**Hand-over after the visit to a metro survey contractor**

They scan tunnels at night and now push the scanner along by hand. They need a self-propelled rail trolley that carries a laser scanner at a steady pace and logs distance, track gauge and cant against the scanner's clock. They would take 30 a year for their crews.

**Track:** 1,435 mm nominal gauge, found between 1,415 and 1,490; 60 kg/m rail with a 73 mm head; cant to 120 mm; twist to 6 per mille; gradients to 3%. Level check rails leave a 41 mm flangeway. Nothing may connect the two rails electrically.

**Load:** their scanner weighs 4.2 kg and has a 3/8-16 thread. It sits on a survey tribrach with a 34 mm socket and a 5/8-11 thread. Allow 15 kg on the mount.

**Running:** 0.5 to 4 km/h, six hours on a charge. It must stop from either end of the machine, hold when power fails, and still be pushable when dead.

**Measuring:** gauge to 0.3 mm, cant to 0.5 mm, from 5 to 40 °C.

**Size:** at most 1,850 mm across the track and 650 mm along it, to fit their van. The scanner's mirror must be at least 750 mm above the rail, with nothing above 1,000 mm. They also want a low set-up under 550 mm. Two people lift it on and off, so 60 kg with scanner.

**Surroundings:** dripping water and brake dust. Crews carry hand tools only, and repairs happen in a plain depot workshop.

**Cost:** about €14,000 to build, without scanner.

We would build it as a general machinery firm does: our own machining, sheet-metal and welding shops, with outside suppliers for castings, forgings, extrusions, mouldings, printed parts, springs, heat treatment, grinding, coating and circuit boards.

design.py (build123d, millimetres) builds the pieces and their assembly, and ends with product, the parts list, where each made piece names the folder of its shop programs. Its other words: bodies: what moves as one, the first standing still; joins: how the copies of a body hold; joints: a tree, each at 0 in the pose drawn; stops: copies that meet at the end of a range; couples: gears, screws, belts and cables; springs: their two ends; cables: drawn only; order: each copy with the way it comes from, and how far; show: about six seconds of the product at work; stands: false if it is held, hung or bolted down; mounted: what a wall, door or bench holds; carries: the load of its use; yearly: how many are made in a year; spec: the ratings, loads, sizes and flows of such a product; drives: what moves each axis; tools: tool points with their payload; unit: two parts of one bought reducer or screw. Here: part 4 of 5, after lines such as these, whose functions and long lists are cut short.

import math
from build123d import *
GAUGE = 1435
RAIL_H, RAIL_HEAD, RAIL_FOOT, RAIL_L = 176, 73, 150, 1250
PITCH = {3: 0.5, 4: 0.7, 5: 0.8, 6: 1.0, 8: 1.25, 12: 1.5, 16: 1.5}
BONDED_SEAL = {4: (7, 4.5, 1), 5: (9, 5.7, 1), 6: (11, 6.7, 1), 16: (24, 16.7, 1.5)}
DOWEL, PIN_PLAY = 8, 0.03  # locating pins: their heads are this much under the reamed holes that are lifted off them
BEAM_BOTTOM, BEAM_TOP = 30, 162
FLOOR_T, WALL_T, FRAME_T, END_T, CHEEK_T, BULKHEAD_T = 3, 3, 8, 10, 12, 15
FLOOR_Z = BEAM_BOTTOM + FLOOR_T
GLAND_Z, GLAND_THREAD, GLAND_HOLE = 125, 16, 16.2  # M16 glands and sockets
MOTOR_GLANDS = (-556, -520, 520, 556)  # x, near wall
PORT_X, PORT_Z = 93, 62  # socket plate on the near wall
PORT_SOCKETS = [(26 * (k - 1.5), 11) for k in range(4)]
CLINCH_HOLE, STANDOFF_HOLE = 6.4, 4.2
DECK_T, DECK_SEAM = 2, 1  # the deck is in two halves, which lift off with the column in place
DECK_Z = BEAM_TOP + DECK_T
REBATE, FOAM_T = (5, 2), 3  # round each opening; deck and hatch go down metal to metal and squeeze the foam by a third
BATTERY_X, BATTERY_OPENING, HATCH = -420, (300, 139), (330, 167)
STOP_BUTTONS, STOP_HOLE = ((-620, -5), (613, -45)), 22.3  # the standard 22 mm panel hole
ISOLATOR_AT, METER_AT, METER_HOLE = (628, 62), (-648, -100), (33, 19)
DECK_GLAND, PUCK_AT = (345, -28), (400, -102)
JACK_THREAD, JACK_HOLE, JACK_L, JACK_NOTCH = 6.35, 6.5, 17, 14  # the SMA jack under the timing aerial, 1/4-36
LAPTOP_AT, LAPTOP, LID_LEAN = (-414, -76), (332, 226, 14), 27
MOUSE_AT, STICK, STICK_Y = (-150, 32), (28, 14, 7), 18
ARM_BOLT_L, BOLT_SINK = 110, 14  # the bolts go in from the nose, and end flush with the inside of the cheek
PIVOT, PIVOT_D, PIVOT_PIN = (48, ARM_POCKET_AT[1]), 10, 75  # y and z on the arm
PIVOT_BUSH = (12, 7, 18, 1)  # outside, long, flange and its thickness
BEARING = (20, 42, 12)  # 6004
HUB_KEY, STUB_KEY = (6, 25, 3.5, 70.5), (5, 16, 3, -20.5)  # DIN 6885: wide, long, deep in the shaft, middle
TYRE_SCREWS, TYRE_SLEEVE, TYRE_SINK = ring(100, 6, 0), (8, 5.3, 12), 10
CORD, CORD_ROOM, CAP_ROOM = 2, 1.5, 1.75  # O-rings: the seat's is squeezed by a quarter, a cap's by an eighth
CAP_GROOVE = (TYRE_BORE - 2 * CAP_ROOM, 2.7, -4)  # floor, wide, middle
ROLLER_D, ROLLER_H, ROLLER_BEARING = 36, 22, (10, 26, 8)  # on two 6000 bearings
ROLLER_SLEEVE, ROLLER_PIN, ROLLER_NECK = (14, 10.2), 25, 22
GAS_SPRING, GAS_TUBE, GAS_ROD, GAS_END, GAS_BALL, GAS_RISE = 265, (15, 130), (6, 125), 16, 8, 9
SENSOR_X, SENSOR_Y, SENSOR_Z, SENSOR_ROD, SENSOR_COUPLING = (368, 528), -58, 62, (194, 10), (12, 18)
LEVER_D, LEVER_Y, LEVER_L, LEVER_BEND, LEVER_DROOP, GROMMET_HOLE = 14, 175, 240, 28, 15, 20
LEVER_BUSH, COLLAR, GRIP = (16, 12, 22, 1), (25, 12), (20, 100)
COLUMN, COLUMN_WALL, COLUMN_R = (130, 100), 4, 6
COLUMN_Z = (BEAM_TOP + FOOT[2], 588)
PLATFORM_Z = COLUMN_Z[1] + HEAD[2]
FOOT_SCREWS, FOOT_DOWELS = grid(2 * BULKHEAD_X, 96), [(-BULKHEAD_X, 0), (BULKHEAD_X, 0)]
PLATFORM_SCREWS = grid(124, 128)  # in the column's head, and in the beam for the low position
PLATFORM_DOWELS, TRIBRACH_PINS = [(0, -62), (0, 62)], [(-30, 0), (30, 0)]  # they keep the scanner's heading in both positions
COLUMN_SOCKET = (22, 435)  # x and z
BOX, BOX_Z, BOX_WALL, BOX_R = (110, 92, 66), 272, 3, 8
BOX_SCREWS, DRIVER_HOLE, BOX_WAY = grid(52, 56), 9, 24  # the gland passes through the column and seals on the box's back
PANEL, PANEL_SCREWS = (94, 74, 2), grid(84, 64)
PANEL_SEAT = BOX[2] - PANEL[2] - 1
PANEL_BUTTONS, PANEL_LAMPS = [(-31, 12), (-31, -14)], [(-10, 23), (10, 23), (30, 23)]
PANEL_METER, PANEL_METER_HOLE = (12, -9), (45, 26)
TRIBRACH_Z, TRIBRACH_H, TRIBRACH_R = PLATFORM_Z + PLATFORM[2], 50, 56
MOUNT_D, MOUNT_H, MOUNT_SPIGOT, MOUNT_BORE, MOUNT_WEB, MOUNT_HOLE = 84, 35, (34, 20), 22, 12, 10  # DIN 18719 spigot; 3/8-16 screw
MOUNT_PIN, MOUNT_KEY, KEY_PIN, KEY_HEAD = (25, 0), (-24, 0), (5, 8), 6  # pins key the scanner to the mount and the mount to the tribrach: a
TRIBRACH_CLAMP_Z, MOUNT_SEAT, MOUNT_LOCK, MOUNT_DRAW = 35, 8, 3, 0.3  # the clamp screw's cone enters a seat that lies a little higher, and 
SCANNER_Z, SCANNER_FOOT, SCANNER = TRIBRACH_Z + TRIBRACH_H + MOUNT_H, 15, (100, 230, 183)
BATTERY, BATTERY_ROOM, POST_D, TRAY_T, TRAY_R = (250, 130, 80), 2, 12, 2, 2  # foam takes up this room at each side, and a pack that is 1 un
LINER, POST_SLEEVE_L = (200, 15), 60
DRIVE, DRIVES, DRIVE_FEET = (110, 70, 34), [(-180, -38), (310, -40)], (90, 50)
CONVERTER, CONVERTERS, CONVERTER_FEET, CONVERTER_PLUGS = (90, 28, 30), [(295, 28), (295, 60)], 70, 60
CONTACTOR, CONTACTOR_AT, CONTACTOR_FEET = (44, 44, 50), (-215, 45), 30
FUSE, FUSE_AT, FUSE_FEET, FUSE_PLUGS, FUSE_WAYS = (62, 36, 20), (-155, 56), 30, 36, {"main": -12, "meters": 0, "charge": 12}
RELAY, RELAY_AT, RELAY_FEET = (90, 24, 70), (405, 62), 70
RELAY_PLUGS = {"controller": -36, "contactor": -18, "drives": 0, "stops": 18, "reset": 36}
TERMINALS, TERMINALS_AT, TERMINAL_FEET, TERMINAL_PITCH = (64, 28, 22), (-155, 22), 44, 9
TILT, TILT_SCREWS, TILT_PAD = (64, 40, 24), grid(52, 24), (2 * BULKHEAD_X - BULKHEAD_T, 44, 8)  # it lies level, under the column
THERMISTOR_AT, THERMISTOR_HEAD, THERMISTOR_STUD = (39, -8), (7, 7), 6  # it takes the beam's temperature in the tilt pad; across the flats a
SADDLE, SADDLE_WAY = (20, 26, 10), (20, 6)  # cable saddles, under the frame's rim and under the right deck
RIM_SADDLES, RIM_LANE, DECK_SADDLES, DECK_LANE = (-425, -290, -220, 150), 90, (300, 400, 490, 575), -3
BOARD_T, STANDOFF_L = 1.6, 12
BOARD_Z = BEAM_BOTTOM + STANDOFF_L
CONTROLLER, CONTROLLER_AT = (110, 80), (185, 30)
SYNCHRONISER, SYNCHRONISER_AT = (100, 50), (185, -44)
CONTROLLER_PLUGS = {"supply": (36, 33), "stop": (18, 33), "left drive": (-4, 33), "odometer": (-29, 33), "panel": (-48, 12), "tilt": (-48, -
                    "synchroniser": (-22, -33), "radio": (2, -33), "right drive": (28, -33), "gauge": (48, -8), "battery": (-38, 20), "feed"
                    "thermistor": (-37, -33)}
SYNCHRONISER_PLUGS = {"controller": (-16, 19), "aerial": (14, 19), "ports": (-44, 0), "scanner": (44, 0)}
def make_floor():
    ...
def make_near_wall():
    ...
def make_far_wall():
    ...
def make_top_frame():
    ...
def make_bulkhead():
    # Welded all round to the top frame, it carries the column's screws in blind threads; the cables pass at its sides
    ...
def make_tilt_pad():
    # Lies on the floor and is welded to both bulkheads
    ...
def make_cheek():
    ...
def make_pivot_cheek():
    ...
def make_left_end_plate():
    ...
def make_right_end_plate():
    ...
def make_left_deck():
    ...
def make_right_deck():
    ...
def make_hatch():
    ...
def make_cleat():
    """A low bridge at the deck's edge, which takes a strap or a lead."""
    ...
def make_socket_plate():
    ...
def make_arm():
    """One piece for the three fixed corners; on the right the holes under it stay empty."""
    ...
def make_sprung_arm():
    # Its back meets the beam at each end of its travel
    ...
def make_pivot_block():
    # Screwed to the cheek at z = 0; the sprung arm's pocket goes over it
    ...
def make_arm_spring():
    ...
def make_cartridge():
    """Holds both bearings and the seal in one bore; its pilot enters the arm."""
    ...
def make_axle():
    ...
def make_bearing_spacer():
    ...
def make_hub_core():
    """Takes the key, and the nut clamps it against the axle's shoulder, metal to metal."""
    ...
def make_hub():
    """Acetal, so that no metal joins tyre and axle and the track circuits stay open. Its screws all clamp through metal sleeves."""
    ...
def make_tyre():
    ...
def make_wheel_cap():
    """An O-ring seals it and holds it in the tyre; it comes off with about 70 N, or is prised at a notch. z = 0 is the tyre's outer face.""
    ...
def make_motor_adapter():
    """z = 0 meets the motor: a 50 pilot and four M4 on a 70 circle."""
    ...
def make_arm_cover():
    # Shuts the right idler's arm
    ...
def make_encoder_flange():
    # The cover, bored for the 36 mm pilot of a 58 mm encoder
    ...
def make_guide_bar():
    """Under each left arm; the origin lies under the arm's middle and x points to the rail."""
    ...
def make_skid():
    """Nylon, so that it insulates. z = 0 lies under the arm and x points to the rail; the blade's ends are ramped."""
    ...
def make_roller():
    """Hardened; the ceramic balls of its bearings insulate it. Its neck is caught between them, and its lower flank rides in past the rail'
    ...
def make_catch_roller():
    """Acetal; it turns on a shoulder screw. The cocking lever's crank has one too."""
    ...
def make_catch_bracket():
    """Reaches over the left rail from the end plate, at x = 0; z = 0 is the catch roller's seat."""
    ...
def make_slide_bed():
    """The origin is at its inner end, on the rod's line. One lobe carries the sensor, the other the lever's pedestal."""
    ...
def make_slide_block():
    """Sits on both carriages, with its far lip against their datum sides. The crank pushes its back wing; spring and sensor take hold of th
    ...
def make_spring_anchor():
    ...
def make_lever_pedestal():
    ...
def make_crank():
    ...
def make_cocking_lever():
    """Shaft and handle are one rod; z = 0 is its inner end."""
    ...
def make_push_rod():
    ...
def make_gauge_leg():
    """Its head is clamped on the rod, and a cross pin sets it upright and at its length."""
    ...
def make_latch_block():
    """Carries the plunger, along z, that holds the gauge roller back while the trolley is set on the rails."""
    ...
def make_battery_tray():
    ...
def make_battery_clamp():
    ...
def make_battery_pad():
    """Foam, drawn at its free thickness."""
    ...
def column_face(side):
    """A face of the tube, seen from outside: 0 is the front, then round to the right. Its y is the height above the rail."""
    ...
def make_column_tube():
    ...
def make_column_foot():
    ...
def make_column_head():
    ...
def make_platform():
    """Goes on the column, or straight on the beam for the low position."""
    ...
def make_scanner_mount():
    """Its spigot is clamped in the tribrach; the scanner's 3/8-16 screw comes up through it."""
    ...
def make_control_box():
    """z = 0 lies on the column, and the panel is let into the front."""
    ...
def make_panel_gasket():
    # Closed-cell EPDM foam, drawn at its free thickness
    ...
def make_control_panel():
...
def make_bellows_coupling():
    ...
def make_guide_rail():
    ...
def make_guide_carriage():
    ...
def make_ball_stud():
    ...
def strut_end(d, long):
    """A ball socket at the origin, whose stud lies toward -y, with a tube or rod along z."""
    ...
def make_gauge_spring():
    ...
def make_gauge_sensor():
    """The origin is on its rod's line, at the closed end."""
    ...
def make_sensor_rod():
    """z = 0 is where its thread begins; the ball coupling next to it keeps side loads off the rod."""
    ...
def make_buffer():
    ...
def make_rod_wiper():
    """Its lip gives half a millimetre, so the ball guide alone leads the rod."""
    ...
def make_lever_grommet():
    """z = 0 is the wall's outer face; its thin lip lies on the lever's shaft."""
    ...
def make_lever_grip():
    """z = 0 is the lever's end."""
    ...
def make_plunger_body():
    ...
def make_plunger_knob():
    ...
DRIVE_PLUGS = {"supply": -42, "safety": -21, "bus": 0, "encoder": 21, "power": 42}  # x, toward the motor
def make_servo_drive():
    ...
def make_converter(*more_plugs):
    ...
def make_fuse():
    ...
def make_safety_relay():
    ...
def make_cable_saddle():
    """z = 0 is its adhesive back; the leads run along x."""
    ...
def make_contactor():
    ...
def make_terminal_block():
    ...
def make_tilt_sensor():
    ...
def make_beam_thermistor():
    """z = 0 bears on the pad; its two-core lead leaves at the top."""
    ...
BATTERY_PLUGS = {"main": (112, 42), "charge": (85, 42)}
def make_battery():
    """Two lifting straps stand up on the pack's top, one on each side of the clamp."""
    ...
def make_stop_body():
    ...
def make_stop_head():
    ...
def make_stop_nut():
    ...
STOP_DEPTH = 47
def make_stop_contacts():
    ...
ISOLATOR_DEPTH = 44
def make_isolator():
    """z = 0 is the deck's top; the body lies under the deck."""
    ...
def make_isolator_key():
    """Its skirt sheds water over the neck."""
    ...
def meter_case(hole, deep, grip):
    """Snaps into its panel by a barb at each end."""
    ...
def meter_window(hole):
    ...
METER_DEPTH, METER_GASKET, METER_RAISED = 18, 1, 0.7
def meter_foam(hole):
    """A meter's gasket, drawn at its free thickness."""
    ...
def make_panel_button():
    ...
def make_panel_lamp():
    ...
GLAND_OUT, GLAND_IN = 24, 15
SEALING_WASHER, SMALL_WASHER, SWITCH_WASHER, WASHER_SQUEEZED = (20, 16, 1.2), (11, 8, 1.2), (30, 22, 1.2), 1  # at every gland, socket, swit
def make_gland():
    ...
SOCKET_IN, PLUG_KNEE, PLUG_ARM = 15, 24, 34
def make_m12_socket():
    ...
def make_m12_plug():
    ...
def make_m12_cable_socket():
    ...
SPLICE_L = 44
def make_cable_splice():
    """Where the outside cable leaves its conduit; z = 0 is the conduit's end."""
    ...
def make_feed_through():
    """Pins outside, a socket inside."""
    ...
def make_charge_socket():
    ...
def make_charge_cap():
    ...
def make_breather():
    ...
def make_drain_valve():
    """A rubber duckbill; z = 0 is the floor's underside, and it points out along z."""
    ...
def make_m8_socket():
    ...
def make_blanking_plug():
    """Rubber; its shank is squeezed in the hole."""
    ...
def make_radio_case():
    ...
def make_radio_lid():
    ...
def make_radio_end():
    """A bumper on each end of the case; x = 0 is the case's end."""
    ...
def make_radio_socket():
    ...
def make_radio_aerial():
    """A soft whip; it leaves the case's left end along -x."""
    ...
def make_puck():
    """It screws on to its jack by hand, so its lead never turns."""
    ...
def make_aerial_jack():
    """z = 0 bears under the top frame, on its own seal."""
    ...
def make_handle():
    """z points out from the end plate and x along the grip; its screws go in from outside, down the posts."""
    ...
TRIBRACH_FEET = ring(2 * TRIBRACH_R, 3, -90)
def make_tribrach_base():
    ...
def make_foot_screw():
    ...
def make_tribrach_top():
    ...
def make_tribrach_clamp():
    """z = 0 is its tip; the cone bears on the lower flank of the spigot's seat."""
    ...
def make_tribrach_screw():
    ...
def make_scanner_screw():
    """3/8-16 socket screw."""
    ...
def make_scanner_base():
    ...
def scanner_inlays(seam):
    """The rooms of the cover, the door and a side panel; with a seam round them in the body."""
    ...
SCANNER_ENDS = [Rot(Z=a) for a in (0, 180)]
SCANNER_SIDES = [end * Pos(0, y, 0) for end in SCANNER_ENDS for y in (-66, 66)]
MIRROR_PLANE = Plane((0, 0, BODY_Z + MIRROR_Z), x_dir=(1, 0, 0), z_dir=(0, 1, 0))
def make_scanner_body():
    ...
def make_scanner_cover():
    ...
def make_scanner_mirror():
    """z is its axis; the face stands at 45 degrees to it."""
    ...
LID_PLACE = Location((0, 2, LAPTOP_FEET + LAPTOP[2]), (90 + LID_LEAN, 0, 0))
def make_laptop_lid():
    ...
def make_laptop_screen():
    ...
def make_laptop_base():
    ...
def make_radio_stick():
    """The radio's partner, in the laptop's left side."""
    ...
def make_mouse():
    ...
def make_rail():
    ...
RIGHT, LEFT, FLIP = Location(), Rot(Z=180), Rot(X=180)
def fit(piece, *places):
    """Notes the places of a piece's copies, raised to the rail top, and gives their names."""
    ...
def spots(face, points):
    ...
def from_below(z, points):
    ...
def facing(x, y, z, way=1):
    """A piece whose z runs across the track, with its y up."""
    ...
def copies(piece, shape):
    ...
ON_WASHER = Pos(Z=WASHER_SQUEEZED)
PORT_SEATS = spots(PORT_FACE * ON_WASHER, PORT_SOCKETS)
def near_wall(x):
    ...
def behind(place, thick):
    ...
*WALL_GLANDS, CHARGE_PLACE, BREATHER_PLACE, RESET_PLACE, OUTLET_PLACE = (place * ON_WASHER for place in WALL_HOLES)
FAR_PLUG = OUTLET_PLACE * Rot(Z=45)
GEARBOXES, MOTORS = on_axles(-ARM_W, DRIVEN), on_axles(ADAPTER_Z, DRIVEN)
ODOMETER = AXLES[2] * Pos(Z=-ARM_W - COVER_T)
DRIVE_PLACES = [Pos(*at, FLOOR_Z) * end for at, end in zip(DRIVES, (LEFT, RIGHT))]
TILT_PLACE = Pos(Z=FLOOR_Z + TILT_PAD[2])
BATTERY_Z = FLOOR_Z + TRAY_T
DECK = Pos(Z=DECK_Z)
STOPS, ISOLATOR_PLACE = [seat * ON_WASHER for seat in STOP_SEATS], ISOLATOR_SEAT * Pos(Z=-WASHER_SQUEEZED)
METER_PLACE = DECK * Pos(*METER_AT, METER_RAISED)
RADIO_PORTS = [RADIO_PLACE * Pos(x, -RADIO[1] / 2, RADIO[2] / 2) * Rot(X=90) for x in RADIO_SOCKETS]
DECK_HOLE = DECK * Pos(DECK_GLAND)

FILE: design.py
JACK_PLACE = Pos(*PUCK_AT, BEAM_TOP - FRAME_T)
puck, jack, jack_nut = fit("Timing aerial", DECK * Pos(PUCK_AT)), fit("Aerial jack", JACK_PLACE), fit("Aerial jack nut", JACK_PLACE * Pos(Z=FRAME_T))

# ---- Column and scanner
column = fit("Column foot", Pos(Z=BEAM_TOP)) + fit("Column tube", Pos(Z=COLUMN_Z[0])) + fit("Column head", Pos(Z=COLUMN_Z[1]))
foot_dowels = fit("Locating pin", Pos(*FOOT_DOWELS[0], BEAM_TOP - FRAME_T)) + fit("Diamond pin", Pos(*FOOT_DOWELS[1], BEAM_TOP - FRAME_T) * Rot(Z=90))
seat_seal = fit("Seat O-ring", Pos(Z=BEAM_TOP - CORD_ROOM + CORD / 2))
SOLE = Pos(Z=BEAM_TOP) * FLIP
FOOT_PLUG = SOLE * ON_WASHER * Rot(Z=-90)
foot_washer, foot_socket, foot_plug = fit("Sealing washer", SOLE), fit("Panel socket", FOOT_PLUG), fit("Panel plug", FOOT_PLUG)
foot_screws = fit("Screw M8x35", *spots(Pos(Z=COLUMN_Z[0]), FOOT_SCREWS))
FRONT = Pos(Z=COLUMN_Z[0]) * column_face(0).location
SOCKET_PLACE, BOX_PLACE = FRONT * Pos(COLUMN_SOCKET), FRONT * Pos(0, BOX_Z)
COLUMN_PLUG, PANEL_FACE = SOCKET_PLACE * Rot(Z=-15), BOX_PLACE * Pos(Z=PANEL_SEAT + PANEL[2])
column_socket, column_nut = fit("Feed-through", SOCKET_PLACE), fit("Nut M16x1.5", behind(SOCKET_PLACE, COLUMN_WALL))
LEAD_PLUG = behind(SOCKET_PLACE, SOCKET_IN - 4) * Rot(Z=-140)
column_plug, lead_plug = fit("Angled socket", COLUMN_PLUG), fit("Angled plug", LEAD_PLUG)
SPLICE = Plane((112, -88, 440), x_dir=(0, 1, 0), z_dir=(-0.15, 0, 1)).location
splice = fit("Cable splice", SPLICE)
BOX_GLAND = BOX_PLACE * FLIP * ON_WASHER
box_washer, box_gland, box_nut = fit("Sealing washer", BOX_PLACE * FLIP), fit("Cable gland", BOX_GLAND), fit("Nut M16x1.5", BOX_PLACE * Pos(Z=BOX_WALL))
panel_gasket = fit("Panel gasket", BOX_PLACE * Pos(Z=PANEL_SEAT - REBATE[1]))
control_box, panel = fit("Control box", BOX_PLACE), fit("Control panel", BOX_PLACE * Pos(Z=PANEL_SEAT))
box_inserts, box_screws = fit("Insert M4", *spots(BOX_PLACE * FLIP, BOX_SCREWS)), fit("Screw M4x10", *spots(behind(BOX_PLACE, COLUMN_WALL), BOX_SCREWS))
panel_inserts, panel_screws = fit("Insert M3", *spots(BOX_PLACE * Pos(Z=PANEL_SEAT), PANEL_SCREWS)), fit("Button screw M3x6", *spots(PANEL_FACE, PANEL_SCREWS))
BUTTONS, LAMPS, VOLTMETER = spots(PANEL_FACE * ON_WASHER, PANEL_BUTTONS), spots(PANEL_FACE * ON_WASHER, PANEL_LAMPS), PANEL_FACE * Pos(*PANEL_METER, METER_RAISED)
control_seals = (fit("Sealing washer", *spots(PANEL_FACE, PANEL_BUTTONS)) + fit("Small sealing washer", *spots(PANEL_FACE, PANEL_LAMPS))
                 + fit("Voltmeter gasket", PANEL_FACE * Pos(PANEL_METER)))
controls = fit("Red button", BUTTONS[0]) + fit("Green button", BUTTONS[1]) + fit("Red lamp", LAMPS[0]) + fit("Blue lamp", *LAMPS[1:])
control_nuts = [nut for name, places in (("Button nut", BUTTONS), ("Lamp nut", LAMPS)) for nut in fit(name, *[behind(place, WASHER_SQUEEZED + PANEL[2]) for place in places])]
voltmeter = fit("Voltmeter", VOLTMETER) + fit("Voltmeter window", VOLTMETER)

TRIBRACH, MOUNT, SCANNER_PLACE = Pos(Z=TRIBRACH_Z), Pos(Z=TRIBRACH_Z + TRIBRACH_H), Pos(Z=SCANNER_Z)
platform, platform_seals = fit("Platform", Pos(Z=PLATFORM_Z)), fit("Bonded seal M6", *spots(TRIBRACH, PLATFORM_SCREWS))
platform_screws = fit("Hand screw", *spots(TRIBRACH * Pos(Z=BONDED_SEAL[6][2]), PLATFORM_SCREWS))
platform_dowels = [pin for name, place in zip(("Locating pin", "Diamond pin"), from_below(PLATFORM_Z + DOWEL, PLATFORM_DOWELS)) for pin in fit(name, place)]
tribrach_pins = [pin for name, spot in zip(("Key pin", "Diamond key pin"), TRIBRACH_PINS) for pin in fit(name, TRIBRACH * Pos(*spot, -KEY_PIN[1]) * Rot(Z=90))]
tribrach = fit("Tribrach base", TRIBRACH) + fit("Tribrach foot screw", *spots(TRIBRACH * Pos(Z=8), TRIBRACH_FEET)) + fit("Tribrach top", TRIBRACH)
tribrach_clamp = fit("Tribrach clamp", TRIBRACH * facing((MOUNT_SPIGOT[0] - MOUNT_SEAT) / 2 + 1 + MOUNT_DRAW, 0, TRIBRACH_CLAMP_Z))
tribrach_seal, tribrach_screw = fit("Bonded seal M16", Pos(Z=PLATFORM_Z) * FLIP), fit("Tribrach screw", Pos(Z=PLATFORM_Z - BONDED_SEAL[16][2]) * FLIP)
mount = fit("Scanner mount", MOUNT)
mount_pins = fit("Key pin", Pos(*MOUNT_PIN, SCANNER_Z - KEY_PIN[1])) + fit("Diamond key pin", MOUNT * Pos(*MOUNT_KEY, KEY_PIN[1]) * FLIP * Rot(Z=90))
scanner_screw = fit("Scanner screw", behind(SCANNER_PLACE, MOUNT_WEB))
scanner_base, scanner_mirror = fit("Scanner base", SCANNER_PLACE), fit("Scanner mirror", SCANNER_PLACE * MIRROR_PLANE.location)
scanner_head = (fit("Scanner body", SCANNER_PLACE) + fit("Scanner cover", *[SCANNER_PLACE * end for end in SCANNER_ENDS])
                + fit("Scanner door", *[SCANNER_PLACE * end for end in SCANNER_ENDS]) + fit("Scanner side", *[SCANNER_PLACE * side for side in SCANNER_SIDES]))

laptop = fit("Laptop base", DECK * Pos(LAPTOP_AT)) + [name for part in ("lid", "screen") for name in fit(f"Laptop {part}", DECK * Pos(LAPTOP_AT) * LID_PLACE)]
laptop += fit("Laptop radio stick", DECK * Pos(LAPTOP_AT))
mouse = fit("Mouse", DECK * Pos(MOUSE_AT))
rails = fit("Rail", *[Pos(s * (GAUGE + RAIL_HEAD) / 2, 0, -RAIL_H) for s in (-1, 1)])


# ================================================================ Cables

def world(point):
    return [round(v, 2) for v in Vector(point) + Vector(0, 0, RAIL_H)]


def at(place, x=0, y=0, z=0):
    """A point of a placed piece."""
    return tuple((place * Pos(x, y, z)).position)


def cable(d, colour, *corners, radius=None):
    """A cable along straight runs, with its corners rounded."""
    points, radius = [Vector(p) for p in corners], radius or 3.2 * d
    runs = [b - a for a, b in zip(points, points[1:])]
    cuts = [0, *[radius * math.tan(math.radians(a.get_angle(b)) / 2) for a, b in zip(runs, runs[1:])], 0]
    room = [min(1, run.length / (a + b or 1)) for run, a, b in zip(runs, cuts, cuts[1:])]
    cuts = [0, *[cut * min(a, b) for cut, a, b in zip(cuts[1:], room, room[1:])], 0]
    through = []
    for start, run, first, last in zip(points, runs, cuts, cuts[1:]):
        way = run.normalized()
        for along in (first, run.length - last) if run.length - last - first > 1 else (first,):
            through.append(["frame", world(start + way * along), [round(v, 3) for v in way]])
    if through[-1][1] != world(points[-1]):
        through.append(["frame", world(points[-1]), through[-1][2]])
    return {"d": d, "finish": f"{colour} plastic", "through": through}


def lead(d, colour, start, height, *rest):
    """A lead that leaves one terminal upright, runs level, and meets the other upright."""
    *via, end = rest
    return cable(d, colour, start, *[(p[0], p[1], height) for p in (start, *via, end)], end)


def battery_plug(name, dy=0):
    x, y = BATTERY_PLUGS[name]
    return BATTERY_X + x, y + dy, BATTERY_Z + BATTERY[2] + 16


def terminal(way, row):
    """Ways 0 to 2 are bridged as minus, 3 and 4 as plus behind the contactor, 5 and 6 as plus."""
    return TERMINALS_AT[0] + TERMINAL_PITCH * (way - 3), TERMINALS_AT[1] + 8 * row, FLOOR_Z + TERMINALS[2]


def fuse(name, side):
    return FUSE_AT[0] + side * FUSE_PLUGS / 2, FUSE_AT[1] + FUSE_WAYS[name], FLOOR_Z + FUSE[2] + 6


def relay(name, dy=0):
    return RELAY_AT[0] + RELAY_PLUGS[name], RELAY_AT[1] + dy, FLOOR_Z + RELAY[2] + 6


def converter(k, side, dy=0):
    return CONVERTERS[k][0] + side * CONVERTER_PLUGS / 2, CONVERTERS[k][1] + dy, FLOOR_Z + CONVERTER[2] + 6


def contactor(x, y, high):
    return CONTACTOR_AT[0] + x, CONTACTOR_AT[1] + y, FLOOR_Z + CONTACTOR[2] + high


def drive(k, name, dy=0):
    return at(DRIVE_PLACES[k], DRIVE_PLUGS[name], dy, DRIVE[2] + 8)


def controller(name, dx=0):
    x, y = CONTROLLER_PLUGS[name]
    return CONTROLLER_AT[0] + x + dx, CONTROLLER_AT[1] + y, BOARD_Z + BOARD_T


def synchroniser(name, dy=0):
    x, y = SYNCHRONISER_PLUGS[name]
    return SYNCHRONISER_AT[0] + x, SYNCHRONISER_AT[1] + y + dy, BOARD_Z + BOARD_T


def rising(point, height):
    return point, (*point[:2], height)

RIM_Z, DECK_LANE_Z = (z - 2 - SADDLE_WAY[1] / 2 for z in (BEAM_TOP - FRAME_T, BEAM_TOP))


def along_rim(side, slot, *xs):
    """Through the saddles under the frame's rim."""
    return [(x, side * RIM_LANE + slot, RIM_Z) for x in xs]


def along_deck(slot):
    """From the spare length over the boards, through the saddles under the right deck."""
    y = DECK_LANE + slot
    return (215, y, 108), (262, y, 108), (DECK_SADDLES[0] - 26, y, DECK_LANE_Z), (DECK_SADDLES[-1] + 24, y, DECK_LANE_Z)


def to_stud(side):
    x, z = ISOLATOR_AT[0] + 9 * side, DECK_Z - WASHER_SQUEEZED - ISOLATOR_DEPTH + 4
    return (x, 16, z), (x, ISOLATOR_AT[1] - 3, z)


def to_stop(k, side):
    """Into the end of a stop button's contact blocks."""
    return [at(STOPS[k], 0, side * y, 7 - STOP_DEPTH) for y in (39, 19)]


def through_gland(gland, lane, out):
    """From a lane along the wall, straight through a gland and a way beyond it."""
    origin, way = gland.position, Plane(gland).z_dir
    return tuple(origin + way * ((lane - origin.Y) / way.Y)), *[at(gland, z=z) for z in (0, GLAND_OUT, out)]


def motor_cable(k, name, d, gland, lane):
    start, (side, back) = drive(k, name), MOTOR_PLUGS[name]
    *inside, outside = through_gland(near_wall(gland) * ON_WASHER, lane, 63)
    plug = at(MOTORS[k], MOTOR_CABLE_Z, side, -back)
    return cable(d, "dark grey", start, (*start[:2], GLAND_Z), (start[0], lane, GLAND_Z), *inside, outside, (outside[0], *plug[1:]), plug)


def link(a, a_deep, b, b_deep):
    """Between the backs of two things in the control panel."""
    return cable(3, "black", at(a, z=-a_deep), at(a, z=-40), at(b, z=-40), at(b, z=-b_deep))


def plug_lead(plug, out):
    return at(plug, 0, PLUG_ARM, PLUG_KNEE), at(plug, 0, PLUG_ARM + out, PLUG_KNEE)


def harness():
    odometer_plug, meter_back = at(ODOMETER, 38, 0, -32), at(METER_PLACE, z=-METER_DEPTH)
    scanner_plug, deck_way = at(SCANNER_PLACE, 0, 52, 8), [at(DECK_HOLE * ON_WASHER, z=z) for z in (-GLAND_IN, GLAND_OUT)]
    return [
        # 48 V
        lead(4, "red", battery_plug("main", 6), 147, fuse("main", -1)),
        cable(4, "red", *rising(fuse("main", 1), 120), *along_rim(1, -6.5, -112, 180), *along_deck(0), *to_stud(-1)),
        cable(4, "red", *rising(terminal(6, 1), 120), *along_rim(1, -2.2, -104, 188), *along_deck(5), *to_stud(1)),
        lead(4, "black", battery_plug("main", -6), 147, terminal(0, 1)),
        lead(4, "red", terminal(5, 1), 113, contactor(-10, -5, 8)),
        lead(4, "red", contactor(10, -5, 8), 106, terminal(3, 1)),
        lead(3.2, "red", terminal(3, -1), 90, drive(0, "supply", 3)),
        lead(3.2, "black", terminal(0, -1), 95, drive(0, "supply", -3)),
        lead(3.2, "red", terminal(4, -1), 108, (-112, -14), (120, -14), drive(1, "supply", 3)),
        lead(3.2, "black", terminal(1, -1), 112, (-118, -18), (120, -18), drive(1, "supply", -3)),
        lead(3.2, "red", terminal(6, -1), 116, (120, 14), converter(0, -1, -2)),
        lead(3.2, "black", terminal(2, -1), 120, (-120, 19), (120, 18), converter(0, -1, 2)),
        lead(3.2, "red", terminal(5, -1), 124, (-110, 22), (120, 22), converter(1, -1, -2)),
        lead(3.2, "black", terminal(2, 1), 128, (-110, 26), (120, 26), converter(1, -1, 2)),
        # Charging, and the meters
        lead(2.5, "red", battery_plug("charge", 6), 144, fuse("charge", -1)),
        cable(2.5, "red", *rising(fuse("charge", 1), 128), *along_rim(1, -6.5, -175, -356), *[at(CHARGE_PLACE, 3, 0, -z) for z in (40, SOCKET_IN)]),
        cable(2.5, "black", *rising(battery_plug("charge", -6), 144), (-362, 58, 144), *[at(CHARGE_PLACE, -3, 0, -z) for z in (45, SOCKET_IN)]),
        lead(2.5, "red", terminal(6, 0), 84, fuse("meters", -1)),
        *[cable(2, colour, *rising(start, 136), (-170, -60 + slot, 136), *along_rim(-1, slot, -196, -480), (-600, -96 + slot, 128), (meter_back[0] + slot, meter_back[1], 128),
                (meter_back[0] + slot, *meter_back[1:])) for colour, start, slot in (("red", fuse("meters", 1), -6), ("black", terminal(1, 1), -3))],
        lead(2, "red", fuse("meters", 1), 100, (-110, 24), (110, 24), controller("battery")),
        lead(2, "black", terminal(1, 0), 103, (-115, 21), (110, 21), controller("battery")),
        # 24 V and the stop circuit
        lead(4, "black", converter(0, 1), 88, controller("supply")),
        lead(2.5, "grey", controller("feed"), 98, converter(1, 0)),
        lead(4, "yellow", controller("stop"), 130, relay("controller")),
        cable(5, "yellow", *rising(relay("stops", 2.5), 140), (175, 30, 140), (175, DECK_LANE - 6, 108), *along_deck(-6), *to_stop(1, 1)),
        cable(5, "yellow", *rising(relay("stops", -2.5), 134), (250, -60, 140), *along_rim(-1, 4, 190, -480), (STOP_BUTTONS[0][0], -80, 124), *to_stop(0, -1)),
        cable(4, "yellow", *rising(relay("contactor"), 135), (220, 70, 135), *along_rim(1, 2.2, 175, -120), *rising(contactor(0, 12, 6), 125)[::-1]),
        lead(4, "yellow", relay("drives", 2.5), 128, (250, 0), (120, -25), (-125, -25), drive(0, "safety")),
        lead(4, "yellow", relay("drives", -2.5), 131, drive(1, "safety")),
        cable(3, "yellow", *rising(relay("reset"), 144), (330, 45, 144), *[at(RESET_PLACE, z=-z) for z in (55, 26)]),
        # Drives and motors
        lead(4, "grey", controller("left drive"), 132, (120, -20), (-115, -20), drive(0, "bus")),
        lead(4, "grey", controller("right drive"), 94, drive(1, "bus")),
        motor_cable(0, "power", 7, MOTOR_GLANDS[1], -92), motor_cable(0, "encoder", 5, MOTOR_GLANDS[0], -80),
        motor_cable(1, "power", 7, MOTOR_GLANDS[3], -80), motor_cable(1, "encoder", 5, MOTOR_GLANDS[2], -92),
        # Sensors
        cable(5, "dark grey", *rising(controller("odometer"), 118), (195, 70, 125), *along_rim(1, 7, 180, -475), *through_gland(WALL_GLANDS[-1], 84, 79),
              (*odometer_plug[:2], GLAND_Z), odometer_plug),
        cable(4, "grey", *rising(controller("tilt"), 104), (100, 27, 104), (40, 27, 104), (0, 45, 90), *[at(TILT_PLACE, 0, TILT[1] / 2 + out, 14) for out in (25, 0)]),
        lead(4, "grey", controller("gauge"), 101, (262, -18), (350, -18), (SENSOR_X[0] + 12, SENSOR_Y, SENSOR_Z + 9.5)),
        lead(2.5, "grey", controller("thermistor"), 98, (112, THERMISTOR_AT[1]), at(TILT_PLACE, *THERMISTOR_AT, THERMISTOR_HEAD[1])),
        lead(3, "grey", controller("synchroniser"), 70, synchroniser("controller")),
        lead(3, "black", synchroniser("aerial"), 112, at(JACK_PLACE, z=-12)),
        *[cable(2.5, "grey", *rising(synchroniser("ports", 7.5 - 5 * k), PORT_Z + z), (synchroniser("ports")[0], 5 * -k - 65, PORT_Z + z),
                (PORT_X + x, 5 * -k - 65, PORT_Z + z), at(seat, z=-12)) for k, ((x, z), seat) in enumerate(zip(PORT_SOCKETS, PORT_SEATS))],
        # Radio, with its spare length in a loop
        cable(4, "white", *rising(controller("radio"), 134), (*DECK_GLAND, 134), *deck_way, (*DECK_GLAND, 214), (440, -30, 203), (535, -12, 204), (480, -8, 278), (405, -14, 284), (398, -60, 225),
              at(RADIO_PORTS[1], z=34), at(RADIO_PORTS[1], z=9), radius=60),
        # Control panel; the loop lets the column be lifted until the plug under it can be undone
        cable(6, "black", *rising(controller("panel"), 112), (112, 7, 112), (-45, 7, 112), (-45, 0, 72), (58, 0, 72), *plug_lead(FOOT_PLUG, 24)[::-1]),
        cable(6, "black", at(FOOT_PLUG, z=-SOCKET_IN), (0, 0, BOX_Z), at(PANEL_FACE, z=-METER_DEPTH)),
        link(PANEL_FACE, METER_DEPTH, BUTTONS[1], 26), link(BUTTONS[1], 26, BUTTONS[0], 26), link(BUTTONS[0], 26, LAMPS[0], 18),
        link(LAMPS[0], 18, LAMPS[1], 18), link(LAMPS[1], 18, LAMPS[2], 18),
        # To the scanner, 19 V and the synchroniser's lines: in the beam, over the deck, and up the column
        *[cable(4, colour, *rising(start, GLAND_Z), *[at(OUTLET_PLACE, side, 0, -z) for z in (58, SOCKET_IN)])
          for colour, start, side in (("black", converter(1, 1), 2.2), ("grey", synchroniser("scanner"), -2.2))],
        cable(9, "black", *plug_lead(COLUMN_PLUG, 62), *[at(SPLICE, z=SPLICE_L + out) for out in (38, 0)], radius=150),
        cable(12, "black", *[at(SPLICE, z=-out) for out in (0, 80)], (192, -70, 250), (290, -62, 176), (385, -70, 173), (560, -94, 173), (668, -78, 173),
              (662, 12, 173), (560, 40, 178), (520, 120, 190), *plug_lead(FAR_PLUG, 45)[::-1], radius=150),
        cable(6, "black", *plug_lead(LEAD_PLUG, 12), (50, -10, 520), (20, 25, 550), (0, 102, 550), (0, 102, scanner_plug[2]), scanner_plug),
        # Mouse
        cable(3, "white", (MOUSE_AT[0], MOUSE_AT[1] + 52, DECK_Z + 5), (MOUSE_AT[0], MOUSE_AT[1] + 76, DECK_Z + 6), (-165, 100, 215), (-205, 40, 168), (-215, -10, DECK_Z + 10),
              (LAPTOP_AT[0] + LAPTOP[0] / 2, -10, DECK_Z + 10), radius=25),
    ]


if __name__ == "__main__":
    assembly = Compound(children=[
        *copies("Floor", make_floor()),  # Floor
        *copies("Bulkhead", make_bulkhead()),  # Bulkhead
        *copies("Tilt pad", make_tilt_pad()),  # Tilt pad
        *copies("Drain valve", make_drain_valve()),  # Drain valve
        *copies("Near wall", make_near_wall()),  # Near wall
        *copies("Far wall", make_far_wall()),  # Far wall
        *copies("Cheek", make_cheek()),  # Cheek
        *copies("Pivot cheek", make_pivot_cheek()),  # Pivot cheek
        *copies("Left end plate", make_left_end_plate()),  # Left end plate
        *copies("Right end plate", make_right_end_plate()),  # Right end plate
        *copies("Top frame", make_top_frame()),  # Top frame
        *copies("Handle", make_handle()),  # Handle
        *copies("Screw M8x25", socket_screw(8, 25)),  # Screw M8x25
        *copies("Clinch nut", make_clinch_nut()),  # Clinch nut
        *copies("Socket plate", make_socket_plate()),  # Socket plate
        *copies("Button screw M5x10", button_screw(5, 10)),  # Button screw M5x10
        *copies("Signal socket", make_m8_socket()),  # Signal socket
        *copies("Data socket", make_m8_socket()),  # Data socket
        *copies("Small sealing washer", sleeve(*SMALL_WASHER)),  # Small sealing washer
        *copies("Nut M8x1", nut(8, 13, 4)),  # Nut M8x1
        *copies("Blanking plug", make_blanking_plug()),  # Blanking plug
        *copies("Sealing washer", sleeve(*SEALING_WASHER)),  # Sealing washer
        *copies("Cable gland", make_gland()),  # Cable gland
        *copies("Power socket", make_m12_socket()),  # Power socket
        *copies("Charge socket", make_charge_socket()),  # Charge socket
        *copies("Charge cap", make_charge_cap()),  # Charge cap
        *copies("Breather", make_breather()),  # Breather
        *copies("Reset button", make_panel_button()),  # Reset button
        *copies("Nut M16x1.5", nut(16, 24, 8)),  # Nut M16x1.5
        *copies("Angled plug", make_m12_plug()),  # Angled plug
        *copies("Arm", make_arm()),  # Arm
        *copies("Sprung arm", make_sprung_arm()),  # Sprung arm
        *copies("Locating pin", locating_pin(DOWEL, DOWEL, DOWEL)),  # Locating pin
        *copies("Diamond pin", diamond_pin(DOWEL, DOWEL, DOWEL)),  # Diamond pin
        *copies("Screw M8x110", socket_screw(8, ARM_BOLT_L)),  # Screw M8x110
        *copies("Pivot block", make_pivot_block()),  # Pivot block
        *copies("Screw M6x25", socket_screw(6, 25)),  # Screw M6x25
        *copies("Dowel 10x75", dowel(10, 75)),  # Dowel 10x75
        *copies("Set screw M6x6", set_screw(6, 6)),  # Set screw M6x6
        *copies("Pivot bush", flanged_bush(PIVOT_D, *PIVOT_BUSH)),  # Pivot bush
        *copies("Arm spring", make_arm_spring()),  # Arm spring
        *copies("Cartridge", make_cartridge()),  # Cartridge
        *copies("Screw M5x20", socket_screw(5, 20)),  # Screw M5x20
        *copies("Axle", make_axle()),  # Axle
        *copies("Wheel bearing inner ring", inner_ring(BEARING)),  # Wheel bearing inner ring
        *copies("Wheel bearing outer ring", outer_ring(BEARING)),  # Wheel bearing outer ring
        *copies("Bearing spacer", make_bearing_spacer()),  # Bearing spacer
        *copies("Shaft circlip", make_shaft_circlip()),  # Shaft circlip
        *copies("Bore circlip", make_bore_circlip()),  # Bore circlip
        *copies("Lip seal", make_lip_seal()),  # Lip seal
        *copies("Hub key", parallel_key(HUB_KEY)),  # Hub key
        *copies("Stub key", parallel_key(STUB_KEY)),  # Stub key
        *copies("Hub core", make_hub_core()),  # Hub core
        *copies("Hub", make_hub()),  # Hub
        *copies("Tyre", make_tyre()),  # Tyre
        *copies("Tyre sleeve", sleeve(*TYRE_SLEEVE)),  # Tyre sleeve
        *copies("Button screw M5x20", button_screw(5, 20)),  # Button screw M5x20
        *copies("Washer M16", sleeve(30, 17, 3)),  # Washer M16
        *copies("Lock nut M16x1.5", lock_nut(16, 24, 14.8, 19.6)),  # Lock nut M16x1.5
        *copies("Wheel cap", make_wheel_cap()),  # Wheel cap
        *copies("Cap O-ring", o_ring(CAP_GROOVE[0])),  # Cap O-ring
        *copies("Coupling hub", make_coupling_hub()),  # Coupling hub
        *copies("Set screw M5x10", set_screw(5, 10)),  # Set screw M5x10
        *copies("Coupling spider", make_coupling_spider()),  # Coupling spider
        *copies("Gearbox housing", make_gearbox_housing()),  # Gearbox housing
        *copies("Gearbox output", make_gearbox_output()),  # Gearbox output
        *copies("Gearbox input", make_gearbox_input()),  # Gearbox input
        *copies("Motor adapter", make_motor_adapter()),  # Motor adapter
        *copies("Screw M4x16", socket_screw(4, 16)),  # Screw M4x16
        *copies("Motor housing", make_motor_housing()),  # Motor housing
        *copies("Motor stator", make_motor_stator()),  # Motor stator
        *copies("Motor brake", make_motor_brake()),  # Motor brake
        *copies("Motor encoder", make_motor_encoder()),  # Motor encoder
        *copies("Motor rotor", make_motor_rotor()),  # Motor rotor
        *copies("Brake release", make_brake_release()),  # Brake release
        *copies("Cable strap", make_cable_strap()),  # Cable strap
        *copies("Encoder flange", make_encoder_flange()),  # Encoder flange
        *copies("Arm cover", make_arm_cover()),  # Arm cover
        *copies("Odometer body", make_encoder_body()),  # Odometer body
        *copies("Odometer shaft", make_encoder_shaft()),  # Odometer shaft
        *copies("Screw M3x10", socket_screw(3, 10)),  # Screw M3x10
        *copies("Bellows coupling", make_bellows_coupling()),  # Bellows coupling
        *copies("Guide bar", make_guide_bar()),  # Guide bar
        *copies("Screw M6x16", socket_screw(6, 16)),  # Screw M6x16
        *copies("Dowel 6x16", dowel(6, 16)),  # Dowel 6x16
        *copies("Skid", make_skid()),  # Skid
        *copies("Catch roller", make_catch_roller()),  # Catch roller
        *copies("Catch pin", make_catch_pin()),  # Catch pin
        *copies("Catch bracket", make_catch_bracket()),  # Catch bracket
        *copies("Roller", make_roller()),  # Roller
        *copies("Roller pin", make_roller_pin()),  # Roller pin
        *copies("Roller sleeve", sleeve(*ROLLER_SLEEVE, ROLLER_PIN - ROLLER_H)),  # Roller sleeve
        *copies("Roller spacer", sleeve(*ROLLER_SLEEVE, ROLLER_H - 2 * ROLLER_BEARING[2])),  # Roller spacer
        *copies("Roller bearing inner ring", inner_ring(ROLLER_BEARING)),  # Roller bearing inner ring
        *copies("Roller bearing outer ring", outer_ring(ROLLER_BEARING)),  # Roller bearing outer ring
        *copies("Slide bed", make_slide_bed()),  # Slide bed
        *copies("Bonded seal M5", sleeve(*BONDED_SEAL[5])),  # Bonded seal M5
        *copies("Button screw M5x12", button_screw(5, 12)),  # Button screw M5x12
        *copies("Guide rail", make_guide_rail()),  # Guide rail
        *copies("Guide carriage", make_guide_carriage()),  # Guide carriage
        *copies("Screw M3x12", socket_screw(3, 12)),  # Screw M3x12
        *copies("Slide block", make_slide_block()),  # Slide block
        *copies("Screw M3x20", socket_screw(3, 20)),  # Screw M3x20
        *copies("Spring anchor", make_spring_anchor()),  # Spring anchor
        *copies("Screw M5x16", socket_screw(5, 16)),  # Screw M5x16
        *copies("Gauge spring", make_gauge_spring()),  # Gauge spring
        *copies("Gauge spring rod", strut_end(*GAS_ROD)),  # Gauge spring rod
        *copies("Gauge spring stud", make_ball_stud()),  # Gauge spring stud
        *copies("Gauge sensor body", make_gauge_sensor()),  # Gauge sensor body
        *copies("Gauge sensor rod", make_sensor_rod()),  # Gauge sensor rod
        *copies("Screw M4x10", socket_screw(4, 10)),  # Screw M4x10
        *copies("Push rod", make_push_rod()),  # Push rod
        *copies("Gauge leg", make_gauge_leg()),  # Gauge leg
        *copies("Rod wiper", make_rod_wiper()),  # Rod wiper
        *copies("Buffer", make_buffer()),  # Buffer
        *copies("Latch block", make_latch_block()),  # Latch block
        *copies("Screw M5x30", socket_screw(5, 30)),  # Screw M5x30
        *copies("Plunger body", make_plunger_body()),  # Plunger body
        *copies("Plunger knob", make_plunger_knob()),  # Plunger knob
        *copies("Lever pedestal", make_lever_pedestal()),  # Lever pedestal
        *copies("Lever bush", flanged_bush(LEVER_D, *LEVER_BUSH)),  # Lever bush
        *copies("Cocking lever", make_cocking_lever()),  # Cocking lever
        *copies("Crank", make_crank()),  # Crank
        *copies("Lever grommet", make_lever_grommet()),  # Lever grommet
        *copies("Lever grip", make_lever_grip()),  # Lever grip
        *copies("Spring pin", make_spring_pin()),  # Spring pin
        *copies("Dowel 6x20", dowel(6, 20)),  # Dowel 6x20
        *copies("Lever collar", make_collar()),  # Lever collar
        *copies("Servo drive", make_servo_drive()),  # Servo drive
        *copies("24 V converter", make_converter()),  # 24 V converter
        *copies("19 V converter", make_converter((0, 0))),  # 19 V converter
        *copies("Contactor", make_contactor()),  # Contactor
        *copies("Fuse", make_fuse()),  # Fuse
        *copies("Terminal block", make_terminal_block()),  # Terminal block
        *copies("Safety relay", make_safety_relay()),  # Safety relay
        *copies("Cable saddle", make_cable_saddle()),  # Cable saddle
        *copies("Bonded seal M4", sleeve(*BONDED_SEAL[4])),  # Bonded seal M4
        *copies("Button screw M4x10", button_screw(4, 10)),  # Button screw M4x10
        *copies("Tilt sensor", make_tilt_sensor()),  # Tilt sensor
        *copies("Screw M4x12", socket_screw(4, 12)),  # Screw M4x12
        *copies("Beam thermistor", make_beam_thermistor()),  # Beam thermistor
        *copies("Standoff", sleeve(STANDOFF_HOLE, 3, STANDOFF_L)),  # Standoff
        *copies("Controller", make_controller()),  # Controller
        *copies("Synchroniser", make_synchroniser()),  # Synchroniser
        *copies("Button screw M3x6", button_screw(3, 6)),  # Button screw M3x6
        *copies("Battery tray", make_battery_tray()),  # Battery tray
        *copies("Battery", make_battery()),  # Battery
        *copies("Battery post", make_battery_post()),  # Battery post
        *copies("Post sleeve", sleeve(POST_D + 2 * FOAM_T, POST_D - 0.2, POST_SLEEVE_L)),  # Post sleeve
        *copies("Tray liner", make_tray_liner()),  # Tray liner
        *copies("Bonded seal M6", sleeve(*BONDED_SEAL[6])),  # Bonded seal M6
        *copies("Button screw M6x16", button_screw(6, 16)),  # Button screw M6x16
        *copies("Battery pad", make_battery_pad()),  # Battery pad
        *copies("Battery clamp", make_battery_clamp()),  # Battery clamp
        *copies("Clamp screw", knurled_screw(24, 20, 20)),  # Clamp screw
        *copies("Left gasket", foam_strip(0)),  # Left gasket
        *copies("Hatch gasket", foam_strip(1)),  # Hatch gasket
        *copies("Middle gasket", foam_strip(2)),  # Middle gasket
        *copies("Right gasket", foam_strip(3)),  # Right gasket
        *copies("Left deck", make_left_deck()),  # Left deck
        *copies("Right deck", make_right_deck()),  # Right deck
        *copies("Hatch", make_hatch()),  # Hatch
        *copies("Cleat", make_cleat()),  # Cleat
        *copies("Button screw M4x20", button_screw(4, 20)),  # Button screw M4x20
        *copies("Stop button body", make_stop_body()),  # Stop button body
        *copies("Stop button head", make_stop_head()),  # Stop button head
        *copies("Stop button contacts", make_stop_contacts()),  # Stop button contacts
        *copies("Stop button nut", make_stop_nut()),  # Stop button nut
        *copies("Switch washer", sleeve(*SWITCH_WASHER)),  # Switch washer
        *copies("Isolator body", make_isolator()),  # Isolator body
        *copies("Isolator key", make_isolator_key()),  # Isolator key
        *copies("Isolator nut", sleeve(29, 22, 6)),  # Isolator nut
        *copies("Battery meter", meter_case(METER_HOLE, METER_DEPTH, DECK_T + METER_RAISED)),  # Battery meter
        *copies("Battery meter window", meter_window(METER_HOLE)),  # Battery meter window
        *copies("Meter gasket", meter_foam(METER_HOLE)),  # Meter gasket
        *copies("Radio", make_radio_case()),  # Radio
        *copies("Radio lid", make_radio_lid()),  # Radio lid
        *copies("Radio end", make_radio_end()),  # Radio end
        *copies("Radio socket", make_radio_socket()),  # Radio socket
        *copies("Radio aerial", make_radio_aerial()),  # Radio aerial
        *copies("Timing aerial", make_puck()),  # Timing aerial
        *copies("Aerial jack", make_aerial_jack()),  # Aerial jack
        *copies("Aerial jack nut", nut(JACK_THREAD, 8, 1.8)),  # Aerial jack nut
        *copies("Column foot", make_column_foot()),  # Column foot
        *copies("Column tube", make_column_tube()),  # Column tube
        *copies("Column head", make_column_head()),  # Column head
        *copies("Seat O-ring", make_seat_ring()),  # Seat O-ring
        *copies("Panel socket", make_m12_socket()),  # Panel socket
        *copies("Panel plug", make_m12_plug()),  # Panel plug
        *copies("Feed-through", make_feed_through()),  # Feed-through
        *copies("Angled socket", make_m12_cable_socket()),  # Angled socket
        *copies("Cable splice", make_cable_splice()),  # Cable splice
        *copies("Screw M8x35", socket_screw(8, 35)),  # Screw M8x35
        *copies("Control box", make_control_box()),  # Control box
        *copies("Control panel", make_control_panel()),  # Control panel
        *copies("Panel gasket", make_panel_gasket()),  # Panel gasket
        *copies("Insert M4", insert(4, 8)),  # Insert M4
        *copies("Insert M3", insert(3, 5)),  # Insert M3
        *copies("Red button", make_panel_button()),  # Red button
        *copies("Green button", make_panel_button()),  # Green button
        *copies("Red lamp", make_panel_lamp()),  # Red lamp
        *copies("Blue lamp", make_panel_lamp()),  # Blue lamp
        *copies("Button nut", nut(16, 19, 3)),  # Button nut
        *copies("Lamp nut", nut(8, 10, 2.5)),  # Lamp nut
        *copies("Voltmeter", meter_case(PANEL_METER_HOLE, METER_DEPTH, PANEL[2] + METER_RAISED)),  # Voltmeter
        *copies("Voltmeter window", meter_window(PANEL_METER_HOLE)),  # Voltmeter window
        *copies("Voltmeter gasket", meter_foam(PANEL_METER_HOLE)),  # Voltmeter gasket
        *copies("Platform", make_platform()),  # Platform
        *copies("Hand screw", knurled_screw(18, 40, 25)),  # Hand screw
        *copies("Tribrach base", make_tribrach_base()),  # Tribrach base
        *copies("Tribrach foot screw", make_foot_screw()),  # Tribrach foot screw
        *copies("Tribrach top", make_tribrach_top()),  # Tribrach top
        *copies("Tribrach clamp", make_tribrach_clamp()),  # Tribrach clamp
        *copies("Tribrach screw", make_tribrach_screw()),  # Tribrach screw
        *copies("Bonded seal M16", sleeve(*BONDED_SEAL[16])),  # Bonded seal M16
        *copies("Scanner mount", make_scanner_mount()),  # Scanner mount
        *copies("Key pin", locating_pin(*KEY_PIN, KEY_HEAD)),  # Key pin
        *copies("Diamond key pin", diamond_pin(*KEY_PIN, KEY_HEAD)),  # Diamond key pin
        *copies("Scanner screw", make_scanner_screw()),  # Scanner screw
        *copies("Scanner base", make_scanner_base()),  # Scanner base
        *copies("Scanner mirror", make_scanner_mirror()),  # Scanner mirror
        *copies("Scanner body", make_scanner_body()),  # Scanner body
        *copies("Scanner cover", make_scanner_cover()),  # Scanner cover
        *copies("Scanner door", scanner_inlays(0)[1]),  # Scanner door
        *copies("Scanner side", scanner_inlays(0)[2]),  # Scanner side
        *copies("Laptop base", make_laptop_base()),  # Laptop base
        *copies("Laptop lid", make_laptop_lid()),  # Laptop lid
        *copies("Laptop screen", make_laptop_screen()),  # Laptop screen
        *copies("Laptop radio stick", make_radio_stick()),  # Laptop radio stick
        *copies("Mouse", make_mouse()),  # Mouse
        *copies("Rail", make_rail()),  # Rail
    ])


# ================================================================ Product

BLACK, YELLOW, BRIGHT = "#17181a paint", "#f7d000 paint", "aluminium"
SHEET, BAR, ACETAL = "aluminium 5052-H32", "aluminium 6061-T6", "acetal (POM)"


def made(material, finish, **more):
    return {"material": material, "finish": finish, **more}


def bought(name, material, finish, grams, *threads, **more):
    return {"bought": name, "material": material, "finish": finish, "grams": grams, **({"threads": list(threads)} if threads else {}), **more}


def male(d, pitch, start, end):
    return {"male": True, "d": d, "pitch": pitch, "from": [0, 0, start], "to": [0, 0, end]}


def female(d, pitch, start, end, points=((0, 0),)):
    return [{"male": False, "d": d, "pitch": pitch, "from": [x, y, start], "to": [x, y, end]} for x, y in points]


def radial(d, outer, inner, z):
    return {"male": False, "d": d, "pitch": PITCH[d], "from": [outer, 0, z], "to": [inner, 0, z]}


def feet(points):
    return female(4, PITCH[4], 0, 9, points)


MOTOR = "servo motor 60 mm, 48 V 200 W, 0.64 N m, 3000 rpm, with 17-bit encoder and 24 V spring brake, its hand release and release switch"
GEARBOX = "planetary gearbox 60 mm, two stages, 15:1, keyed shaft 14"
COUPLING = "jaw coupling 40 x 50, bores 14 with keyways, 92 Shore A spider"
ODOMETER_NAME = "incremental encoder 58 mm, 5000 pulses, 24 V, clamping flange, shaft 10"
GUIDE = "profile rail miniature 15, 200 long, with two standard carriages, 4.61 kN each"
GAS_SPRING_NAME = "gas spring for level mounting, 6/15, grease chamber and dynamic damping, stroke 100, length 265, 300 N, ball sockets"
SENSOR = "linear displacement sensor 100 mm, 5 kohm, 0.05%, with ball coupling"
PLUNGER_NAME = "lock-out index plunger M12x1.5, 6 mm pin, 6 mm stroke"
STOP = "emergency stop button 22 mm, 40 mm head, twist release, 2 NC, IP67"
ISOLATOR = "battery isolator switch 48 V 50 A, sealed shaft, with red key, IP67"
RADIO_NAME = "WLAN radio modem 24 V 3 W, RS-232, with whip aerial, IP65"
CHARGE_NAME = "charging socket 60 V 5 A, 2 poles, coupling thread M20, panel thread M16, with screw cap, IP67"
JACK_NAME = "SMA bulkhead jack, sealed, long thread, with its nut and lead"
HYBRID = "Y-coded, 4 power and 4 data poles, 6 A"
TRIBRACH_NAME = "survey tribrach, 5/8-11, socket 34, with three foot screws and 5 mm pin holes"
SCANNER_NAME = "laser scanner 19 V 25 W, with its own battery for 4.5 h, pan motor, mirror motor and automation interface, 3/8-16"
VOLTMETER_NAME = "panel voltmeter 100 V, isolated input, supply 24 V, red digits, snap-in, front IP65"
ROLLER_BEARING_NAME = "hybrid ball bearing 6000-2RS, 10 x 26 x 8, insulating ceramic balls"
LAPTOP_NAME = "laptop 14 inch"

MADE = {
    **{name: made(SHEET, BLACK) for name in ("Floor", "Near wall", "Far wall", "Socket plate", "Control panel")},
    **{name: made(BAR, BLACK) for name in ("Top frame", "Bulkhead", "Tilt pad", "Cheek", "Pivot cheek", "Left end plate", "Right end plate")},
    **{name: made(SHEET, YELLOW) for name in ("Left deck", "Right deck", "Hatch")},
    **{name: made(BAR, YELLOW) for name in ("Column foot", "Column tube", "Column head")},
    **{name: made(BAR, "#1b1c1e anodised") for name in ("Arm", "Sprung arm", "Pivot block", "Arm cover", "Encoder flange", "Gauge leg", "Latch block", "Catch bracket", "Platform")},
    **{name: made(BAR, BRIGHT) for name in ("Cartridge", "Wheel cap", "Guide bar", "Slide bed", "Slide block", "Spring anchor", "Hub core", "Lever pedestal", "Crank")},
    **{name: made(SHEET, BRIGHT) for name in ("Battery tray", "Battery clamp")},
    **{name: made("stainless steel 303", "stainless steel") for name in ("Axle", "Bearing spacer", "Push rod")},
    **{name: made(ACETAL, "black plastic") for name in ("Hub", "Catch roller")},
    **{name: made("stainless steel 304", "stainless steel") for name in ("Cocking lever", "Arm spring")},
    **{name: made("FR4", "green") for name in ("Controller", "Synchroniser")},
    "Tyre": made("stainless steel 420", "stainless steel"),
    "Motor adapter": made(BAR, "#b3121b anodised"),
    "Scanner mount": made(BAR, "#a9cbe0 anodised"),
    "Battery pad": made("foam", "black foam"),
    "Cleat": made("PA12", "black plastic"),
    "Control box": made("PA12", YELLOW),
    "Roller": made("stainless steel 420", "stainless steel"),
    "Skid": made("PA12", "black plastic"),
    "Panel gasket": made("foam", "black foam"),
}
